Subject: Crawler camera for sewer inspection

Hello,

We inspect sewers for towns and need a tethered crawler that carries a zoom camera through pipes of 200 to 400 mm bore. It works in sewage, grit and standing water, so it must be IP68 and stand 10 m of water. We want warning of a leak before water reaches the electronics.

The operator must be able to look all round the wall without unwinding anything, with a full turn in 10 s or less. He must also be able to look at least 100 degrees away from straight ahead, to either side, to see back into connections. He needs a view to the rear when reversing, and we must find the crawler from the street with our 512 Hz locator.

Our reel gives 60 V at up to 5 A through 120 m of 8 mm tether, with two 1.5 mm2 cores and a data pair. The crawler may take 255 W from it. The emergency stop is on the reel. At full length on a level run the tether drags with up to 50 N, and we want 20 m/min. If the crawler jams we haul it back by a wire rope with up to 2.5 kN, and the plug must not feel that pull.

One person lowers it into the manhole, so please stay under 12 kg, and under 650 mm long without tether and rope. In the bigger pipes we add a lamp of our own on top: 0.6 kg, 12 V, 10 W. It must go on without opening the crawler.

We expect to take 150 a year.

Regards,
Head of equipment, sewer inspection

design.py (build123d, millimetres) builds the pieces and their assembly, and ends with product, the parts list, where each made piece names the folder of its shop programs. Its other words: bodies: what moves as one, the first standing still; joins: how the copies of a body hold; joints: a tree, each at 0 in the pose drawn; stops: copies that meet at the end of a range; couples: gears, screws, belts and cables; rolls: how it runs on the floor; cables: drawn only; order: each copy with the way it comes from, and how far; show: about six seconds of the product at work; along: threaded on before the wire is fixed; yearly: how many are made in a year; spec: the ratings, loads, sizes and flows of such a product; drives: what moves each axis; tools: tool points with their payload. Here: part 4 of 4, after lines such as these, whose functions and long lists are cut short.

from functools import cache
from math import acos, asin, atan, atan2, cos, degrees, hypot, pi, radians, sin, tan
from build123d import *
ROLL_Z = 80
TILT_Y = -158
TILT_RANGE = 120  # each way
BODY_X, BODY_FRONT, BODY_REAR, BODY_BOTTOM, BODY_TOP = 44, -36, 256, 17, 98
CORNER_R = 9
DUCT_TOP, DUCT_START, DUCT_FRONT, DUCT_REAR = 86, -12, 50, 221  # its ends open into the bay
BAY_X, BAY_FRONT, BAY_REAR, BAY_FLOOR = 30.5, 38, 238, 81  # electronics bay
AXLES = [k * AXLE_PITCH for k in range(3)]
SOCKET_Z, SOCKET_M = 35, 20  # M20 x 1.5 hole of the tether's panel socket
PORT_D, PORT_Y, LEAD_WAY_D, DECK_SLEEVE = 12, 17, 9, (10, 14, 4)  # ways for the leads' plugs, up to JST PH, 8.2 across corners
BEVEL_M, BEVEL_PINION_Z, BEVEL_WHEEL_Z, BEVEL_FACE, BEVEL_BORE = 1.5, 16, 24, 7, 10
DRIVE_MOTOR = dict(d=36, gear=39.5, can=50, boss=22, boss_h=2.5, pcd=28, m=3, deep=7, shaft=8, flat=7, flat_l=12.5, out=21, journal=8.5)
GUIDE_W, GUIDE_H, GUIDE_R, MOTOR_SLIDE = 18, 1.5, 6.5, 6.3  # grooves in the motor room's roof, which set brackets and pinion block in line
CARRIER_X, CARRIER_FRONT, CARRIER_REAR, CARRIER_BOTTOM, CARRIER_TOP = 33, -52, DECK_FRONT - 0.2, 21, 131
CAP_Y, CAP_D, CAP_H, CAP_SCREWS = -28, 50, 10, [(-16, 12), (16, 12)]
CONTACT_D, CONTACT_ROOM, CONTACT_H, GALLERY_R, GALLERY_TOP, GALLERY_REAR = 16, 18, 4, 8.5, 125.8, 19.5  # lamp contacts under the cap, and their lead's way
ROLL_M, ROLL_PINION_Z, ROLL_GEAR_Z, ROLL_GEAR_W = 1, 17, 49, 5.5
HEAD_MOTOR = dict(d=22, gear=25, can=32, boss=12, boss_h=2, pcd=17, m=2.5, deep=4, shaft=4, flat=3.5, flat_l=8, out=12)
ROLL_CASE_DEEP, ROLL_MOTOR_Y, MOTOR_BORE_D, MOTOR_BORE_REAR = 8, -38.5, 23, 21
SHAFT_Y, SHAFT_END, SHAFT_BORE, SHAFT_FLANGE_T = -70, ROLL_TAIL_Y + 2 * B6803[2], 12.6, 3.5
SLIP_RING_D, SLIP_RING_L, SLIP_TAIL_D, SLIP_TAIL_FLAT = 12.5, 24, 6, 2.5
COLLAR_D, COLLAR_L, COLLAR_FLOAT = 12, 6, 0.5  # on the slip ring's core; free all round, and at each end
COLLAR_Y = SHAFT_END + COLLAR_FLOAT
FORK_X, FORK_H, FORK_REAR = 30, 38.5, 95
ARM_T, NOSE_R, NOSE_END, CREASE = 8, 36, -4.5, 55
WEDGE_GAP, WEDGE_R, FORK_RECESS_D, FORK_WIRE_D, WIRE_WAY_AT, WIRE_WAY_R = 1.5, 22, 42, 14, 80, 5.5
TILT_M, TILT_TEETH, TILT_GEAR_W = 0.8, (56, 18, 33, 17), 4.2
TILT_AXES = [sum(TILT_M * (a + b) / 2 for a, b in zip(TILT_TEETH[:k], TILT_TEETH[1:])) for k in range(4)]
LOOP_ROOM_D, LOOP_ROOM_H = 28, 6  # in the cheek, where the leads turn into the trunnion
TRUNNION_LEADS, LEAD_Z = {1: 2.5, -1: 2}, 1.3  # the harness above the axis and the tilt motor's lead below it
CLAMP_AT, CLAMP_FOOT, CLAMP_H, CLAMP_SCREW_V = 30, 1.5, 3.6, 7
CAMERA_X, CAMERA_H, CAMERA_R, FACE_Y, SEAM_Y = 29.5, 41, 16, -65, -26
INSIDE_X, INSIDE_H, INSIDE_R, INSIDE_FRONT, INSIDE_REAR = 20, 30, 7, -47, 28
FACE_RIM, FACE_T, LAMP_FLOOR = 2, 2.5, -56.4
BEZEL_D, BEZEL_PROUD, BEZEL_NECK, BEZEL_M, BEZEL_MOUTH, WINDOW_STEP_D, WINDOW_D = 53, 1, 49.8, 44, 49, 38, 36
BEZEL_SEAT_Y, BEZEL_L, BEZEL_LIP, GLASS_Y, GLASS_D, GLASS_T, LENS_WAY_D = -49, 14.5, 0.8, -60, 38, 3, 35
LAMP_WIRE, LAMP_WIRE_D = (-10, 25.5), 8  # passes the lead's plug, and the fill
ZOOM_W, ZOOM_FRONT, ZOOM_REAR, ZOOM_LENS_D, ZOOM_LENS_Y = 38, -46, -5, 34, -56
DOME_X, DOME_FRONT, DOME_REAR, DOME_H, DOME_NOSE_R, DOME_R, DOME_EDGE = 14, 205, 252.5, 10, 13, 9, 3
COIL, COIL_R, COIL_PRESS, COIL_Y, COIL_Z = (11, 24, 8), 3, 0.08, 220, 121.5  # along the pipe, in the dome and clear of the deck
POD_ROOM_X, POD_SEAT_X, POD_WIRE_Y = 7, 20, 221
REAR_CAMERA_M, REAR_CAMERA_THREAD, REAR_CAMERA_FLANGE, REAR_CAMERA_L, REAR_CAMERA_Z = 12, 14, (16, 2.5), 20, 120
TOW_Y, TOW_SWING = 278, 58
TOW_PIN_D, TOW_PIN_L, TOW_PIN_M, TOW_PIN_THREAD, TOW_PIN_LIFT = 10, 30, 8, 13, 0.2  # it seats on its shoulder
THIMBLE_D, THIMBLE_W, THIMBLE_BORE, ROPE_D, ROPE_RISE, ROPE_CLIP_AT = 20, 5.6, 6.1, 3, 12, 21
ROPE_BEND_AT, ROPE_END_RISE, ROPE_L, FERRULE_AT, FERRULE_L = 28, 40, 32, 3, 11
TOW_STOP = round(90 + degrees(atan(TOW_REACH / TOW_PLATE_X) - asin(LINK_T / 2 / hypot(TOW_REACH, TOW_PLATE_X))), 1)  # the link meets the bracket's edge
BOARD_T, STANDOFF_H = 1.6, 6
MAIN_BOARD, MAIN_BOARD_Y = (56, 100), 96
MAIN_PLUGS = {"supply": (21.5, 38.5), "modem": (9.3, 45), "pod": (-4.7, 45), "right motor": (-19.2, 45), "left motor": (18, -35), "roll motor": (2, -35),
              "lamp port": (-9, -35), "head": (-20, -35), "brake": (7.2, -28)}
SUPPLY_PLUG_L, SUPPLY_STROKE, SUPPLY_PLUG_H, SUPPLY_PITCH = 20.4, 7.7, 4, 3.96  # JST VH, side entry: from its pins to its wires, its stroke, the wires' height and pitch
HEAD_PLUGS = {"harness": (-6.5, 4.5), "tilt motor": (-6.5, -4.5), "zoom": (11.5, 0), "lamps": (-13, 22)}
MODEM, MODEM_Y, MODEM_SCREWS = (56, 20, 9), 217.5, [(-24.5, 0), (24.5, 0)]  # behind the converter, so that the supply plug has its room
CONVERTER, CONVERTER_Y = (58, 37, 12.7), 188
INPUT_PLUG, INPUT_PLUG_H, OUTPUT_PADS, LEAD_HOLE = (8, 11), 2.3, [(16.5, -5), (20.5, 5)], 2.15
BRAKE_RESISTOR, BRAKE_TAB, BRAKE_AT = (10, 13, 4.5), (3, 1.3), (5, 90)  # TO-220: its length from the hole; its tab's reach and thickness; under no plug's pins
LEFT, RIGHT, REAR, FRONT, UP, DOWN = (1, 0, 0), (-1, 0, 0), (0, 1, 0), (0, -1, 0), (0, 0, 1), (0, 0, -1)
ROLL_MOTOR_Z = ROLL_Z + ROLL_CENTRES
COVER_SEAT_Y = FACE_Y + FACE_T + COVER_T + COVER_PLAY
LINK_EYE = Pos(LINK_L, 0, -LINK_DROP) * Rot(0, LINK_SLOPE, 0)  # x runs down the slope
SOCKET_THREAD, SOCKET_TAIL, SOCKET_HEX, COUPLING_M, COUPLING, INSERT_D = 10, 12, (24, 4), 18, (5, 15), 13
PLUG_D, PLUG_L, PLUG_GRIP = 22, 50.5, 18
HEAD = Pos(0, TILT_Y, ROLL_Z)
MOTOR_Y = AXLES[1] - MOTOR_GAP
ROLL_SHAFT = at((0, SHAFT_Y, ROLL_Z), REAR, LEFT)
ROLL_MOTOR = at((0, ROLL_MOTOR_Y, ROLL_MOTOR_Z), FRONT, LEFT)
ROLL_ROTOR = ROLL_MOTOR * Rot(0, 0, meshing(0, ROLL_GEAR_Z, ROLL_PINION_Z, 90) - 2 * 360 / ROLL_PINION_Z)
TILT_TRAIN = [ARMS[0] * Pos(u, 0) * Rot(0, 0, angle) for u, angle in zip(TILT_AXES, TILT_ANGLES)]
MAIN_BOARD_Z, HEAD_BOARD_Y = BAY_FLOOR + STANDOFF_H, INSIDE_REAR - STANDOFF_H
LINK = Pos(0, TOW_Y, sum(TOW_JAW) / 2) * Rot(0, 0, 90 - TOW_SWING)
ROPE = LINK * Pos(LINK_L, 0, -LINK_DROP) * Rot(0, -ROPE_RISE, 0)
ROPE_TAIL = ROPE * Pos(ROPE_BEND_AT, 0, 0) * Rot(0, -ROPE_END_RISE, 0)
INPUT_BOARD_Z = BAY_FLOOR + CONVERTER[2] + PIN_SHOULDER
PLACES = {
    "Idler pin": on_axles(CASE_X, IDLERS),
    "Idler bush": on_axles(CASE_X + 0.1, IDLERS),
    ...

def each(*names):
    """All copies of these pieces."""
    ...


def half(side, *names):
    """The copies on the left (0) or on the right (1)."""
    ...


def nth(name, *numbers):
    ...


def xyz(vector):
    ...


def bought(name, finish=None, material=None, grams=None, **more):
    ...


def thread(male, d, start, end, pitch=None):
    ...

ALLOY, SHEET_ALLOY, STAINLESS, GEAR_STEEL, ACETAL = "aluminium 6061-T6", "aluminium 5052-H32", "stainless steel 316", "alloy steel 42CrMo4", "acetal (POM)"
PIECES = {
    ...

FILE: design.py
    "Fill valve": bought("fill valve M6 with O-ring and sealing cap", "nickel", "brass", threads=[thread(True, 6, (0, 0, 0), (0, 0, -6))]),
    "Tow pin": bought("shoulder screw 10 x 30, M8, ISO 7379", "stainless steel", STAINLESS,
                      threads=[thread(True, TOW_PIN_M, (0, 0, -TOW_PIN_L), (0, 0, -TOW_PIN_L - TOW_PIN_THREAD))]),
    "Rope clip": bought("wire rope clip DIN 741, 3 mm", "stainless steel", STAINLESS),
    "Ferrule": bought("swaging ferrule for 3 mm wire rope", "stainless steel", STAINLESS),
}
PIECES["Bezel"]["threads"] = [thread(True, BEZEL_M, (0, 0, FACE_Y - COVER_SEAT_Y - 1.7), (0, 0, -BEZEL_L), 1)]
PIECES["Camera front"]["threads"] = [thread(False, BEZEL_M, (0, LAMP_FLOOR, 0), (0, BEZEL_SEAT_Y - 2, 0), 1)]

SIDES = ("left", "right")
WHEELS = ("left front wheel", "left middle wheel", "left rear wheel", "right rear wheel", "right middle wheel", "right front wheel")
WHEEL_AXLES = ("Axle-1", "Drive axle-1", "Axle-2", "Axle-3", "Drive axle-2", "Axle-4")
IDLER_NAMES = ("left front idler", "left rear idler", "right rear idler", "right front idler")
TILT_GEARS = {"tilt": "Tilt gear-1", "small tilt idler": "Small tilt idler-1", "large tilt idler": "Large tilt idler-1", "tilt rotor": "Tilt pinion-1"}

BODIES = {
    "chassis": ["Chassis-1"],
    **{wheel: [WHEEL_AXLES[k], *nth("Inner ring 6802", k + 1, k + 7), *(f"{name}-{k + 1}" for name in ("Axle gear", "Hub", "Tyre", "Wheel disc", "Wheel screw")),
               *(half(k // 3, "Axle key", "Bevel wheel", "Axle circlip") if "middle" in wheel else [])] for k, wheel in enumerate(WHEELS)},
    **{idler: [f"Idler gear-{k + 1}", f"Idler bush-{k + 1}"] for k, idler in enumerate(IDLER_NAMES)},
    **{f"{side} rotor": half(k, "Drive motor shaft", "Bevel pinion", "Bevel set screw") for k, side in enumerate(SIDES)},
    "roll rotor": ["Head motor shaft-1", *each("Roll pinion", "Roll set screw")],
    "fork": [*each("Fork base", "Roll shaft", "Roll key", "Roll gear", "Roll circlip", "Inner ring 6803", "Inner ring 6804", "Slip ring body", "Shaft screw", "Shaft seal",
                   "Blanking screw", "Arm seal", "Drive arm", "Wire arm", "Arm screw", "Tilt seal", "Idler post", "Small idler post", "Post seal", "Inner ring 684",
                   "Inner ring MR137", "Cap screw seal", "Tilt motor screw", "Index magnet", "Harness clamp", "Clamp screw", "Cheek seal", "Cheek cover", "Cheek screw",
                   "Cheek end screw", "Cheek cap seal", "Cheek cap", "Cheek cap screw"),
             "Head motor-2", "Fill valve-2", *nth("Outer ring 6802", 13, 14), *nth("Dowel", 3, 4, 5, 6)],
    "small tilt idler": each("Small tilt idler", "Outer ring 684"),
    "large tilt idler": each("Large tilt idler", "Outer ring MR137"),
    "tilt rotor": ["Head motor shaft-2", "Tilt pinion-1"],
    "camera": [*each("Camera housing", "Trunnion seal", "Drive trunnion", "Wire trunnion", "Trunnion liner", "Trunnion screw", "Trunnion circlip", "Tilt gear",
                     "Tilt gear screw", "Head board", "Camera seal", "Camera front", "Tie screw", "Camera tray", "Tray screw", "Zoom block", "Zoom screw", "Lamp board",
                     "Face plate", "Face seal", "Lamp cover", "Port lens", "Bezel seal", "Bezel", "Window", "Window seal", "Window seat"),
               *nth("Inner ring 6802", 13, 14), *nth("Dowel", 7, 8), *nth("Standoff", 5, 6), *nth("Board screw", 5, 6)],
    "tow link": each("Tow link", "Link screw", "Thimble", "Thimble screw", "Rope clip", "Ferrule"),
}


def joined(how, firsts, seconds):
    """Pair by pair, or all to one."""
    return [[first, seconds if isinstance(seconds, str) else seconds[k], how] for k, first in enumerate(firsts)]


JOINS = [
    *joined("press", each("Idler pin") + nth("Outer ring 6802", *range(1, 7)), "Chassis-1"),
    *joined("press", each("Idler bush"), each("Idler gear")),
    *joined("press", each("Pinion bush"), "Pinion block-1"),
    *joined("press", nth("Outer ring 6802", 7, 8, 9) + half(0, "Axle seal"), "Side cover-1"),
    *joined("press", nth("Outer ring 6802", 10, 11, 12) + half(1, "Axle seal"), "Side cover-2"),
    *joined("press", each("Inner ring 6802"), [*WHEEL_AXLES, *WHEEL_AXLES, "Drive trunnion-1", "Wire trunnion-1"]),
    *joined("press", each("Inner ring 6803", "Inner ring 6804"), "Roll shaft-1"),
    *joined("press", each("Inner ring 684", "Inner ring MR137"), ["Small idler post-1", "Idler post-1"]),
    *joined("overmould", each("Tyre"), each("Hub")),
    *joined("solder", each("Input board"), "Converter-1"),
    *joined("press", each("Locating coil"), "Rear pod-1"),
    *joined("glue", each("Lamp contacts"), "Carrier-1"),
    *joined("press", nth("Dowel", 1, 2, 9, 10), "Carrier-1"),
    *joined("press", each("Outer ring 6803"), "Bearing sleeve-1"),
    *joined("press", each("Outer ring 6804"), "Head flange-1"),
    *joined("glue", each("Slip ring body"), "Roll shaft-1"),
    *joined("glue", each("Slip ring collar"), "Slip ring core-1"),
    *joined("press", nth("Dowel", 3, 4, 5, 6), "Fork base-1"),
    *joined("press", ["Outer ring 6802-13", "Idler post-1", "Small idler post-1"], "Drive arm-1"),
    *joined("press", ["Outer ring 6802-14", "Idler post-2"], "Wire arm-1"),
    *joined("glue", each("Index magnet"), "Wire arm-1"),
    *joined("press", each("Outer ring 684", "Outer ring MR137"), each("Small tilt idler", "Large tilt idler")),
    *joined("glue", each("Tilt pinion"), "Head motor shaft-2"),  # retaining compound fills the play at the flat
    *joined("press", nth("Dowel", 7, 8), "Camera housing-1"),
    *joined("glue", each("Lamp board"), "Camera front-1"),
    *joined("glue", each("Port lens"), "Face plate-1"),  # bedded in clear silicone, outside the pressure wall
    *joined("press", each("Deck sleeve"), "Top cover-1"),
    *joined("glue", each("Trunnion liner"), "Wire trunnion-1"),
]


def hinge(name, on, place, axis, moves=None, **more):
    return {"name": name, "type": "hinge", "on": on, "moves": moves or name, "at": xyz(place.position), "axis": list(axis), **more}


JOINTS = [
    *(hinge(wheel, "chassis", place, LEFT) for wheel, place in zip(WHEELS, PLACES["Axle gear"])),
    *(hinge(idler, "chassis", place, LEFT) for idler, place in zip(IDLER_NAMES, PLACES["Idler gear"])),
    *(hinge(f"{side} rotor", "chassis", place, REAR) for side, place in zip(SIDES, PLACES["Drive motor"])),
    hinge("head roll", "chassis", ROLL_SHAFT, REAR, "fork"),
    hinge("roll rotor", "chassis", ROLL_MOTOR, REAR),
    hinge("tilt", "fork", HEAD, RIGHT, "camera", range=[-TILT_RANGE, TILT_RANGE]),
    *(hinge(name, "fork", place, RIGHT) for name, place in zip(list(TILT_GEARS)[1:], TILT_TRAIN[1:])),
    hinge("tow link", "chassis", LINK, UP, range=[TOW_SWING - TOW_STOP, TOW_SWING + TOW_STOP]),
]


def mesh(follows, drive, ratio, follower, driver):
    return {"follows": follows, "drive": drive, "ratio": ratio, "between": [follower, driver]}


COUPLES = [
    *(mesh(f"{side} rotor", f"{side} middle wheel", BEVEL_WHEEL_Z / BEVEL_PINION_Z, f"Bevel pinion-{k + 1}", f"Bevel wheel-{k + 1}") for k, side in enumerate(SIDES)),
    *(mesh(idler, WHEELS[middle], -1, f"Idler gear-{k + 1}", f"Axle gear-{middle + 1}") for k, (idler, middle) in enumerate(zip(IDLER_NAMES, (1, 1, 4, 4)))),
    *(mesh(WHEELS[end], idler, -1, f"Axle gear-{end + 1}", f"Idler gear-{k + 1}") for k, (idler, end) in enumerate(zip(IDLER_NAMES, (0, 2, 3, 5)))),
    mesh("roll rotor", "head roll", -ROLL_GEAR_Z / ROLL_PINION_Z, "Roll pinion-1", "Roll gear-1"),
    *(mesh(follows, drive, -TILT_TEETH[k] / TILT_TEETH[k + 1], TILT_GEARS[follows], TILT_GEARS[drive])
      for k, (drive, follows) in enumerate(zip(TILT_GEARS, list(TILT_GEARS)[1:]))),
]


def lead(d, finish, body, corners, frame=Pos()):
    """Points of a cable that runs through the corners, bent at each to just over three diameters."""
    corners = [(frame * Pos(*corner)).position for corner in corners]
    ways = [(b - a).normalized() for a, b in zip(corners, corners[1:])]
    points = [(corners[0], ways[0])]
    for corner, before, after in zip(corners[1:], ways, ways[1:]):
        reach = BEND * d * tan(radians(before.get_angle(after)) / 2)
        points += [(corner - before * reach, before), (corner + after * reach, after)]
    points.append((corners[-1], ways[-1]))
    points = [point for k, point in enumerate(points) if k == 0 or (point[0] - points[k - 1][0]).length > 0.3]
    return {"d": d, "finish": finish, "through": [[body, xyz(point), xyz(way)] for point, way in points]}


def main_plug(name, z=MAIN_BOARD_Z + BOARD_T):
    x, y = MAIN_PLUGS[name]
    return x, MAIN_BOARD_Y + y, z


def over_to(name, corner):
    """From a corner across the bay and down into a plug of the main board."""
    return [corner, main_plug(name, corner[2]), main_plug(name)]


def head_plug(name, y=HEAD_BOARD_Y - BOARD_T):
    x, z = HEAD_PLUGS[name]
    return x, y, z


def through_trunnion(finish, start, side, plug):
    """From the fork base round the idler post, under the clamp and through the trunnion, to a loop in the camera that takes the twist; side is +1 above the axis."""
    d, z = TRUNNION_LEADS[side], side * LEAD_Z
    low, high = -FORK_X - ARM_T - d / 2, d / 2 + 0.15 - FORK_X - ARM_T - LOOP_ROOM_H
    in_fork = lead(d, finish, "fork", [*start, (low, *start[-1][1:]), (low, TILT_AXES[2], side * 7), (low, CLAMP_AT + 7, z), (low, CLAMP_AT - 6, z), (high, 8, z),
                                       (high, -1.4, z), (-CAMERA_X, -1.4, z)], HEAD)
    x, _, end = head_plug(plug)
    in_camera = lead(d, finish, "camera", [(2 - INSIDE_X, 0, z), (12, 0, z), (12, 3, side * 22), (x, 6, side * 22), (x, 8, end), head_plug(plug)], HEAD)
    return {**in_fork, "through": in_fork["through"] + in_camera["through"]}


def tether_lead(finish, x, to):
    """From the tether's socket up the rear wall, behind the right motor's slide."""
    return lead(2, finish, "chassis", [(x, SOCKET_END, SOCKET_Z), (x, RISER_REAR, SOCKET_Z), *to])


def over_modem(x, z):
    """Corners of the slope from the rear duct up between the modem and the top cover."""
    return [(x, MODEM_REAR + SLOPE_Z - height, height) for height in (SLOPE_Z + MODEM_REAR - RISER_REAR, z)]


def supply_lead(finish, pad, side):
    """From the input board, down in front of the converter and level into the main board's side-entry plug."""
    (x, y, z), start = main_plug("supply"), (pad[0], CONVERTER_Y + pad[1])
    x, z = x + side * SUPPLY_PITCH / 2, z + SUPPLY_PLUG_H
    return lead(2, finish, "chassis", [(*start, INPUT_BOARD_Z + BOARD_T), (*start, CABLE_Z), (x, CONVERTER_FRONT, CABLE_Z),
                                       (x, y + SUPPLY_PLUG_L + SUPPLY_STROKE, z), (x, y, z)])


def tow_rope():
    """Through the ferrule and the clip, round the thimble and back through both."""
    r, strand, clip = THIMBLE_D / 2, ROPE_D / 2, ROPE_CLIP_AT - 5
    turn = atan2(r + strand, clip)
    bight = [(ROPE, (r * cos(a), 0, r * sin(a)), (-sin(a), 0, cos(a))) for a in (turn, *(radians(k) for k in range(90, 271, 45)), -turn)]
    leg = lambda end, z, way: [(frame, (u, 0, z), way) for frame, u in ((ROPE_TAIL, end), (ROPE_TAIL, FERRULE_AT), (ROPE, clip + 9), (ROPE, clip))]
    points = [*leg(ROPE_L, strand, RIGHT), *bight, *leg(FERRULE_AT + FERRULE_L + 1, -strand, LEFT)[::-1]]
    return {"d": ROPE_D, "finish": "stainless steel",
            "through": [["tow link", xyz((frame * Pos(*point)).position), xyz((frame * Pos(*way)).position - frame.position)] for frame, point, way in points]}


BEND, CABLE_Z, RISER_FRONT, SLOPE_Z = 3.1, 104, 41.5, 93.5
SOCKET_END, PLUG_END, TETHER_D = BODY_REAR - SOCKET_TAIL, BODY_REAR + PLUG_L, 8
RISER_REAR, CONVERTER_FRONT, MODEM_REAR = SOCKET_END - 2 * BEND, CONVERTER_Y - CONVERTER[1] / 2, MODEM_Y + MODEM[1] / 2
INPUT_LEAD_Z = INPUT_BOARD_Z + BOARD_T + INPUT_PLUG_H
MOTOR_LEAD = (12, MOTOR_Y - DRIVE_MOTOR["gear"] - DRIVE_MOTOR["can"] + 3.5, 64.6)
REAR_MOTOR_LEAD = (-MOTOR_LEAD[0], 2 * AXLES[1] - MOTOR_LEAD[1], MOTOR_LEAD[2])
HEAD_MOTOR_L = HEAD_MOTOR["gear"] + HEAD_MOTOR["can"]


def put(copies, way=None, travel=30, **more):
    return {"put": [copies] if isinstance(copies, str) else copies, **({"from": list(way), "travel": travel} if way else {}), **more}


def group(name, steps, way=None, travel=30, **more):
    """Built aside, then put in."""
    return [{"group": name, "steps": steps}, put(f"@{name}", way, travel, **more)]


def bearings(size, *numbers):
    return nth(f"Inner ring {size}", *numbers) + nth(f"Outer ring {size}", *numbers)


def side_steps(k):
    out, back, ahead = (LEFT, RIGHT, REAR) if k == 0 else (RIGHT, LEFT, FRONT)
    wheels, one = range(3 * k + 1, 3 * k + 4), lambda name: f"{name}-{k + 1}"
    steps = [put(half(k, "Idler pin"), out), *(put(bearings(6802, n), out) for n in wheels)]
    for n in wheels:
        steps += group(f"{WHEELS[n - 1]} axle", [put(WHEEL_AXLES[n - 1]), put(f"Axle gear-{n}", back), *([put(one("Axle key"), ahead, 10)] if n % 3 == 2 else [])], out, 45)
    for n in (2 * k + 1, 2 * k + 2):
        steps += group(IDLER_NAMES[n - 1], [put(f"Idler gear-{n}"), put(f"Idler bush-{n}", out, 15)], out, 45)
    steps += [put(one("Bevel wheel"), path=[[14 * back[0], 0, 0], [0, 0, -60]]), put(one("Axle circlip"), path=[[5 * back[0], 0, 0], [0, 0, -50]]),
              put(one("Gear case seal"), out)]
    steps += group(f"{SIDES[k]} cover", [put(one("Side cover")), *(put(bearings(6802, n + 6), back, 15) for n in wheels), put(half(k, "Axle seal"), out, 15)], out)
    steps.append(put(half(k, "Side cover screw"), out))
    for n in wheels:
        steps += group(WHEELS[n - 1], [put(f"Hub-{n}"), put(f"Tyre-{n}", out)], out)
    return steps + [put(half(k, "Wheel disc"), out), put(half(k, "Wheel screw"), out)]


def motor_steps(k):
    out, ahead = (LEFT, REAR) if k == 0 else (RIGHT, FRONT)
    unit = [put(half(k, "Drive motor", "Drive motor shaft")), put(half(k, "Motor bracket"), ahead), put(half(k, "Drive motor screw"), ahead),
            put(half(k, "Bevel pinion"), ahead), put(half(k, "Bevel set screw"), out, 15)]
    return group(f"{SIDES[k]} motor", unit, path=[[0, -MOTOR_SLIDE * ahead[1], 0], [0, 0, -60]])


def arm_steps(k):
    out, back = (LEFT, RIGHT) if k == 0 else (RIGHT, LEFT)
    steps = [put(("Drive arm-1", "Wire arm-1")[k]), put(half(k, "Tilt seal"), out, 15), put(bearings(6802, 13 + k), out, 15)]
    for n, post in ([(2, "Idler post-2")] if k else [(1, "Idler post-1"), (3, "Small idler post-1")]):
        steps += group(f"post {n}", [put(post), put(f"Post seal-{n}", out, 15)], back)
    steps += [put("Index magnet-1", out)] if k else [put(["Head motor-2", "Head motor shaft-2"], back), put(each("Tilt motor screw"), out)]
    return [put(nth("Dowel", 3 + 2 * k, 4 + 2 * k), out), put(half(k, "Arm seal"), out), *group(f"{SIDES[k]} arm", steps, out, 30 if k else 70),
            put(half(k, "Arm screw"), out)]


def idler_steps(gear, bearing):
    return group(f"{gear.lower()} unit", [put(f"{gear}-1"), put(bearings(bearing, 1), RIGHT, 15)], LEFT)


def cheek_steps(k):
    return [put(half(k, name), (LEFT, RIGHT)[k]) for name in ("Cheek seal", "Cheek cover", "Cheek screw", "Cheek end screw", "Cheek cap seal", "Cap screw seal", "Cheek cap",
                                                              "Cheek cap screw")]


CAMERA_FRONT_STEPS = [
    put("Camera front-1"), put("Lamp board-1", FRONT),
    *group("pane", [put("Lamp cover-1"), put("Face seal-1", REAR, 10)], FRONT), *group("face", [put("Face plate-1"), put(each("Port lens"), REAR, 10)], FRONT),
    *group("bezel", [put("Bezel-1"), put(each("Bezel seal", "Window seal"), REAR), put("Window-1", REAR), put("Window seat-1", REAR)], FRONT),
    *group("zoom", [put("Zoom block-1"), put("Camera tray-1", DOWN), put(each("Zoom screw"), DOWN)], REAR, 40),
    put(each("Tray screw"), REAR, 55),
]
CAMERA_STEPS = [
    put("Camera housing-1"), put(nth("Dowel", 7, 8), FRONT), put(nth("Standoff", 5, 6), FRONT, 55), put("Head board-1", FRONT, 50), put(nth("Board screw", 5, 6), FRONT, 50),
    *(put(copies, out) for k, out in enumerate((LEFT, RIGHT)) for copies in (half(k, "Trunnion seal"), ("Drive trunnion-1", "Wire trunnion-1")[k], half(k, "Trunnion screw"))),
]
HEAD_STEPS = [
    put("Fork base-1"), put(["Fill valve-2", "Blanking screw-1"], UP), put("Shaft seal-1", REAR), put("Roll shaft-1", REAR), put(each("Shaft screw"), REAR, 60),
    put(each("Slip ring body", "Slip ring core"), REAR, 35), put("Slip ring collar-1", REAR, 15),
    *arm_steps(0), *group("camera", CAMERA_STEPS, RIGHT, 75), *arm_steps(1), put("Trunnion circlip-1", RIGHT), put("Trunnion liner-1", RIGHT),
    # With cheek and camera open, the slip ring's and the tilt motor's leads go through the liner, are plugged in with their loops drawn out of the camera, and are clamped
    put("Harness clamp-1", RIGHT), put(each("Clamp screw"), RIGHT),
    put("Camera seal-1", FRONT), *group("camera front", CAMERA_FRONT_STEPS, FRONT),
    *(put(f"Tie screw-{n}", path=[[0, 27, 0], [0, 0, rise]]) for n, rise in ((1, 30), (2, -30))),
    put("Tilt gear-1", LEFT), put(each("Tilt gear screw"), LEFT), *idler_steps("Small tilt idler", 684), *idler_steps("Large tilt idler", "MR137"), put("Tilt pinion-1", LEFT),
    *cheek_steps(0), *cheek_steps(1),
    *group("flange", [put("Head flange-1"), put("Roll seal-1", REAR, 20), put(bearings(6804, 1), REAR, 15)], REAR, 60),
    put("Roll key-1", path=[[2.5, 0, 0], [0, 45, 0]]), put("Roll gear-1", REAR, 50), put("Roll circlip-1", REAR, 45),
]
ROLL_MOTOR_STEPS = [put(["Head motor-1", "Head motor shaft-1"]), put("Roll motor plate-1", FRONT), put(each("Roll motor screw"), FRONT), put("Roll pinion-1", FRONT),
                    put("Roll set screw-1", xyz(Plane(ROLL_ROTOR).x_dir), 20)]
CARRIER_STEPS = [
    put("Carrier-1"), put(nth("Dowel", 1, 2, 9, 10), FRONT), put("Lamp contacts-1", UP), put("Fill valve-1", RIGHT),
    *group("roll motor", ROLL_MOTOR_STEPS, FRONT, 80), put(each("Motor plate screw"), FRONT),
]
SLEEVE_STEPS = [put("Bearing sleeve-1"), put(bearings(6803, 1), REAR, 15), put(bearings(6803, 2), REAR, 15), put(each("Carrier seal"), FRONT)]
DECK_STEPS = [
    put("Top cover-1"), put("Deck sleeve-1", UP), put("Pod seal-1", UP),
    *group("pod", [put("Rear pod-1"), put("Locating coil-1", DOWN), put("Reversing camera-1", REAR)], UP), put(each("Pod inner screw"), DOWN), put(each("Pod screw"), UP),
]
ORDER = [
    put("Chassis-1"), *side_steps(0), *side_steps(1), put("Tether socket-1", REAR),
    *group("pinion block", [put("Pinion block-1"), put("Pinion bush-1", FRONT, 15), put("Pinion bush-2", REAR, 15)], DOWN, 65), put(nth("Bracket screw", 5, 6), UP, 40),
    *motor_steps(0), *motor_steps(1), put(nth("Bracket screw", 1, 2, 3, 4), UP, 40), put("Brake resistor-1", UP), put("Resistor screw-1", UP),
    put(nth("Standoff", 1, 2, 3, 4), UP), put("Main board-1", UP), put(nth("Board screw", 1, 2, 3, 4), UP), put("Modem-1", UP),
    *group("converter", [put("Converter-1"), put("Input board-1", UP)], UP), put(each("Module screw"), UP),
    put("Lead port seal-1", UP), *group("carrier", CARRIER_STEPS, path=[[0, -5, 5], [0, -80, 0]]), *group("sleeve", SLEEVE_STEPS, FRONT, 40),
    put(each("Carrier leg screw"), FRONT, 35), put(each("Carrier top screw"), UP, 50),
    # The slip ring's lead goes ahead of the head, and is drawn into the bay; with the head home, it turns the collar's hole to the slot
    put("Flange seal-1", FRONT), *group("head", HEAD_STEPS, FRONT, 50),
    *(put(nth("Flange screw", n, n + 2), path=[[0, -17, 0], [0, 0, rise]]) for n, rise in ((1, -30), (2, 30))), put("Stay screw-1", DOWN, 65),
    *(put(copies, out) for k, out in enumerate((LEFT, RIGHT)) for copies in (f"{SIDES[k].title()} guard plate-1", half(k, "Large guard screw", "Small guard screw"))),
    put("Lamp port seal-1", UP), put("Lamp port cap-1", UP), put(each("Cap screw"), UP),
    put("Deck seal-1", UP), *group("deck", DECK_STEPS, UP, 45), put(each("Deck screw"), UP),
    put("Belly seal-1", DOWN), put("Belly plate-1", DOWN), put(each("Belly screw"), DOWN),
    put("Tow bracket-1", REAR), put(each("Tow screw"), REAR, 60),
    *group("tow link", [put("Tow link-1"), put(each("Link screw"), xyz(Plane(LINK * LINK_EYE).z_dir)), put("Thimble-1", xyz(Plane(LINK * LINK_EYE).x_dir)),
                        put("Thimble screw-1", xyz(-Plane(LINK).y_dir)), put("Rope clip-1", xyz(Plane(ROPE).x_dir)), put("Ferrule-1", xyz(Plane(ROPE_TAIL).x_dir))], REAR, 40),
    put("Tow pin-1", UP, 45), put("Tether plug-1", REAR),
]

product = {
    "name": "Pipe inspection crawler camera",
    "yearly": 150,
    "pieces": PIECES,
    "bodies": BODIES,
    "joins": JOINS,
    "joints": JOINTS,
    "couples": COUPLES,
    "stops": [{"joint": "tow link", "at": TOW_SWING + s * TOW_STOP, "between": ["Tow link-1", "Tow bracket-1"]} for s in (-1, 1)],
    "rolls": {"along": list(FRONT), "wheels": [[wheel, f"Tyre-{k + 1}"] for k, wheel in enumerate(WHEELS)]},
    "drives": [
        *({"joint": f"{side} middle wheel", "by": half(k, "Drive motor", "Drive motor shaft"), "rated": 2.1, "peak": 5, "speed": 440} for k, side in enumerate(SIDES)),
        {"joint": "head roll", "by": ["Head motor-1", "Head motor shaft-1"], "rated": 1.0, "peak": 2, "speed": 52},
        {"joint": "tilt", "by": ["Head motor-2", "Head motor shaft-2"], "rated": 1.1, "peak": 2, "speed": 45},
    ],
    "tools": [{"on": "Window-1", "at": [0, TILT_Y + GLASS_Y, ROLL_Z], "payload_kg": 0}, {"on": "Lamp port cap-1", "at": [0, CAP_Y, CARRIER_TOP + CAP_H], "payload_kg": 0.6}],
    # Rails:
    #   60 V, 5 A: reel, with the fuse and the emergency stop that cuts it > 120 m of tether, 2 x 1.5 mm2 (2.8 ohm) > 10 A connector > input board (fuse, surge and
    #     reverse diode, capacitors) > converter, 36 to 75 V, with on/off tied to -Vin and each sense pin to its output.
    #     At the main board's limit it draws 193 W: 3.9 A, at 49 V, or 4.0 A, at 48 V, with the tether at 40 degrees
    #   24 V, 10 A: converter > main board (measures this current, and eases the wheel motors back at 7.5 A) > drive switch Q1 > a 3 A fuse for each wheel motor (1.2 A, 2.8 A peak)
    #   12 V, 5 A: 3 A fuse > step-down U2 (3.65 A peak) > roll bridge; 1 A fuse and switch > lamp port; 2 A fuse > "head" plug, slip ring and head board (1.65 A peak)
    #   12 V, 1 A: step-down U8, apart from motors and lamps (0.5 A) > modem; 0.5 A fuse > pod; the main board's 3.3 V
    #   3.3 V, 0.1 A: a regulator on the main board and one on the head board > controllers with their crystals, CAN, sensors and encoders (10 mA each)
    # Loads:
    #   wheel motors: drivers built in; speed, direction and Hall pulses on the main board's "left motor" and "right motor" plugs
    #   brake resistor: "brake" plug, switched in above 27 V, when the crawler is hauled back and its motors generate (50 W)
    #   roll motor (0.4 A, 1 A peak) and its encoder: bridge on the main board, "roll motor" plug
    #   tilt motor (0.4 A, 1 A peak) and its encoder: bridge on the head board, "tilt motor" plug, through the hollow trunnion
    #   zoom block and lamp board (0.3 A): head board, "zoom" and "lamps" plugs
    #   reversing camera and locating coil: main board, "pod" plug
    #   main board and head board each carry a pressure sensor, which watches its housing's fill, and an inclinometer
    #   a Hall sensor on the head board finds the tilt's zero at the index magnet, in any roll; with the tilt at zero, the two inclinometers give the roll's
    # Plugs: on each board only the wheel motors' are alike, and they have one pin-out
    #   JST VH 2: supply; XH 5: wheel motors; XH 2: brake resistor; PH 6: slip ring, at both ends; PH 5: pod; PH 2: lamp port, lamp board
    #   JST ZH 6: roll motor, tilt motor; Molex PicoBlade 6: modem, zoom block
    # The tether and the rope are drawn cut short: the rope is clamped to the tether further back, so that the plug takes no pull
    "cables": [
        lead(TETHER_D, "black rubber", "chassis", [(0, PLUG_END + y, z) for y, z in ((0, SOCKET_Z), (15, SOCKET_Z), (70, TETHER_D / 2), (105, TETHER_D / 2))]),
        tow_rope(),
        *(tether_lead(finish, x, [*over_modem(INPUT_PLUG[0] + dx, INPUT_LEAD_Z), (INPUT_PLUG[0] + dx, CONVERTER_Y + INPUT_PLUG[1], INPUT_LEAD_Z)])
          for finish, x, dx in (("black plastic", 0.5, -1.5), ("red plastic", 2.6, 1.5))),
        tether_lead("blue plastic", -1.6, [(-1.6, y, BAY_FLOOR + MODEM[2] / 2) for y in (RISER_REAR, MODEM_REAR)]),
        *(supply_lead(finish, pad, side) for finish, pad, side in zip(("red plastic", "black plastic"), OUTPUT_PADS, (-1, 1))),
        lead(2, "white plastic", "chassis", [(BRAKE_AT[0], BRAKE_AT[1] - BRAKE_RESISTOR[1], 82.5), (BRAKE_AT[0], RISER_FRONT, 82.5),
                                             *over_to("brake", (BRAKE_AT[0], RISER_FRONT, CABLE_Z))]),
        lead(2.5, "grey plastic", "chassis", [(-1.6, MODEM_Y, BAY_FLOOR + MODEM[2]), (-1.6, MODEM_Y, 99), (-1.6, CONVERTER_FRONT, 99),
                                              *over_to("modem", (7, CONVERTER_FRONT - 16, CABLE_Z))]),

        lead(3, "black plastic", "chassis", [MOTOR_LEAD, (MOTOR_LEAD[0], DUCT_START + CORNER_R, 78), (MOTOR_LEAD[0], RISER_FRONT, 78),
                                             *over_to("left motor", (MOTOR_LEAD[0], RISER_FRONT, CABLE_Z))]),
        lead(3, "black plastic", "chassis", [REAR_MOTOR_LEAD, *over_modem(REAR_MOTOR_LEAD[0], 102), main_plug("right motor", 102), main_plug("right motor")]),
        lead(2, "grey plastic", "chassis", [(1.5, DOME_REAR - REAR_CAMERA_L, REAR_CAMERA_Z), (1.5, POD_WIRE_Y, REAR_CAMERA_Z), *over_to("pod", (1.5, POD_WIRE_Y, 102.2))]),
        lead(1.5, "yellow plastic", "chassis", [(-1.5, POD_WIRE_Y, COIL_Z), (-1.5, POD_WIRE_Y, 103), (-8, CONVERTER_FRONT, 103),
                                                *over_to("pod", (-8, MAIN_BOARD_Y + 56, 103))[1:]]),
        lead(2.5, "black plastic", "chassis", [(1, PORT_Y - 1, ROLL_MOTOR_Z - 10.3), (1, PORT_Y - 1, 77), (1, RISER_FRONT, 77),
                                               *over_to("roll motor", (1, RISER_FRONT, CABLE_Z))]),
        lead(1.5, "yellow plastic", "chassis", [(0, CAP_Y, CARRIER_TOP - 1), (0, CAP_Y, GALLERY_TOP - 0.8), (0, MOTOR_BORE_REAR - 0.8, GALLERY_TOP - 0.8),
                                                (0, MOTOR_BORE_REAR - 0.8, 81), (-6, RISER_FRONT, 81), *over_to("lamp port", (-6, RISER_FRONT, CABLE_Z))]),
        lead(3, "grey plastic", "chassis", [(0, COLLAR_Y + COLLAR_L, ROLL_Z), (0, DUCT_START + 5, ROLL_Z), (-15, 10, ROLL_Z), (-15, RISER_FRONT, ROLL_Z),
                                            *over_to("head", (-15, RISER_FRONT, CABLE_Z))]),
        through_trunnion("grey plastic", [(0, SHAFT_END - SLIP_RING_L - TILT_Y, LEAD_Z), (0, WIRE_WAY_AT + 3, LEAD_Z)], 1, "harness"),
        through_trunnion("black plastic", [(FORK_X - HEAD_MOTOR_L, TILT_AXES[3], -2)], -1, "tilt motor"),
        # Folded over the zoom block, with 85 to spare, so that they are plugged in before the camera's front goes on
        lead(2, "grey plastic", "camera", [(3, -10, ZOOM_W / 2), (3, -10, 26), (3, -42, 26), (16, -42, 26), (16, 13, 26), head_plug("zoom", 13), head_plug("zoom")], HEAD),
        lead(1.5, "red plastic", "camera", [(LAMP_WIRE[0], LAMP_FLOOR, LAMP_WIRE[1]), (LAMP_WIRE[0], -10, LAMP_WIRE[1]), (-1, -10, 22), (-1, -42, 22), head_plug("lamps", -42),
                                            head_plug("lamps")], HEAD),
    ],
    "order": ORDER,
    "show": [
        {"light": True, "seconds": 0.4},
        {"move": {"roll": 220}, "seconds": 1.6},
        {"move": {"tilt": 90}, "seconds": 1.2},
        {"move": {"head roll": 360}, "seconds": 2.4},
        {"move": {"tilt": -35}, "seconds": 1},
        {"move": {"tilt": 0}, "seconds": 0.5},
    ],
    # The housings are filled to 1.2 bar, so that a leak shows as a fall in pressure down to 10 m; every seal is tight both ways, and they work under 10 m of water without the fill too.
    # The rope pulls along the link, which swings into line with it.
    "spec": {"grams": 10500, "volts": 60, "watts": 255, "ip": 68, "loads": [{"on": "Thimble-1", "newtons": 2500, "way": xyz(Plane(LINK).x_dir)}]},
}
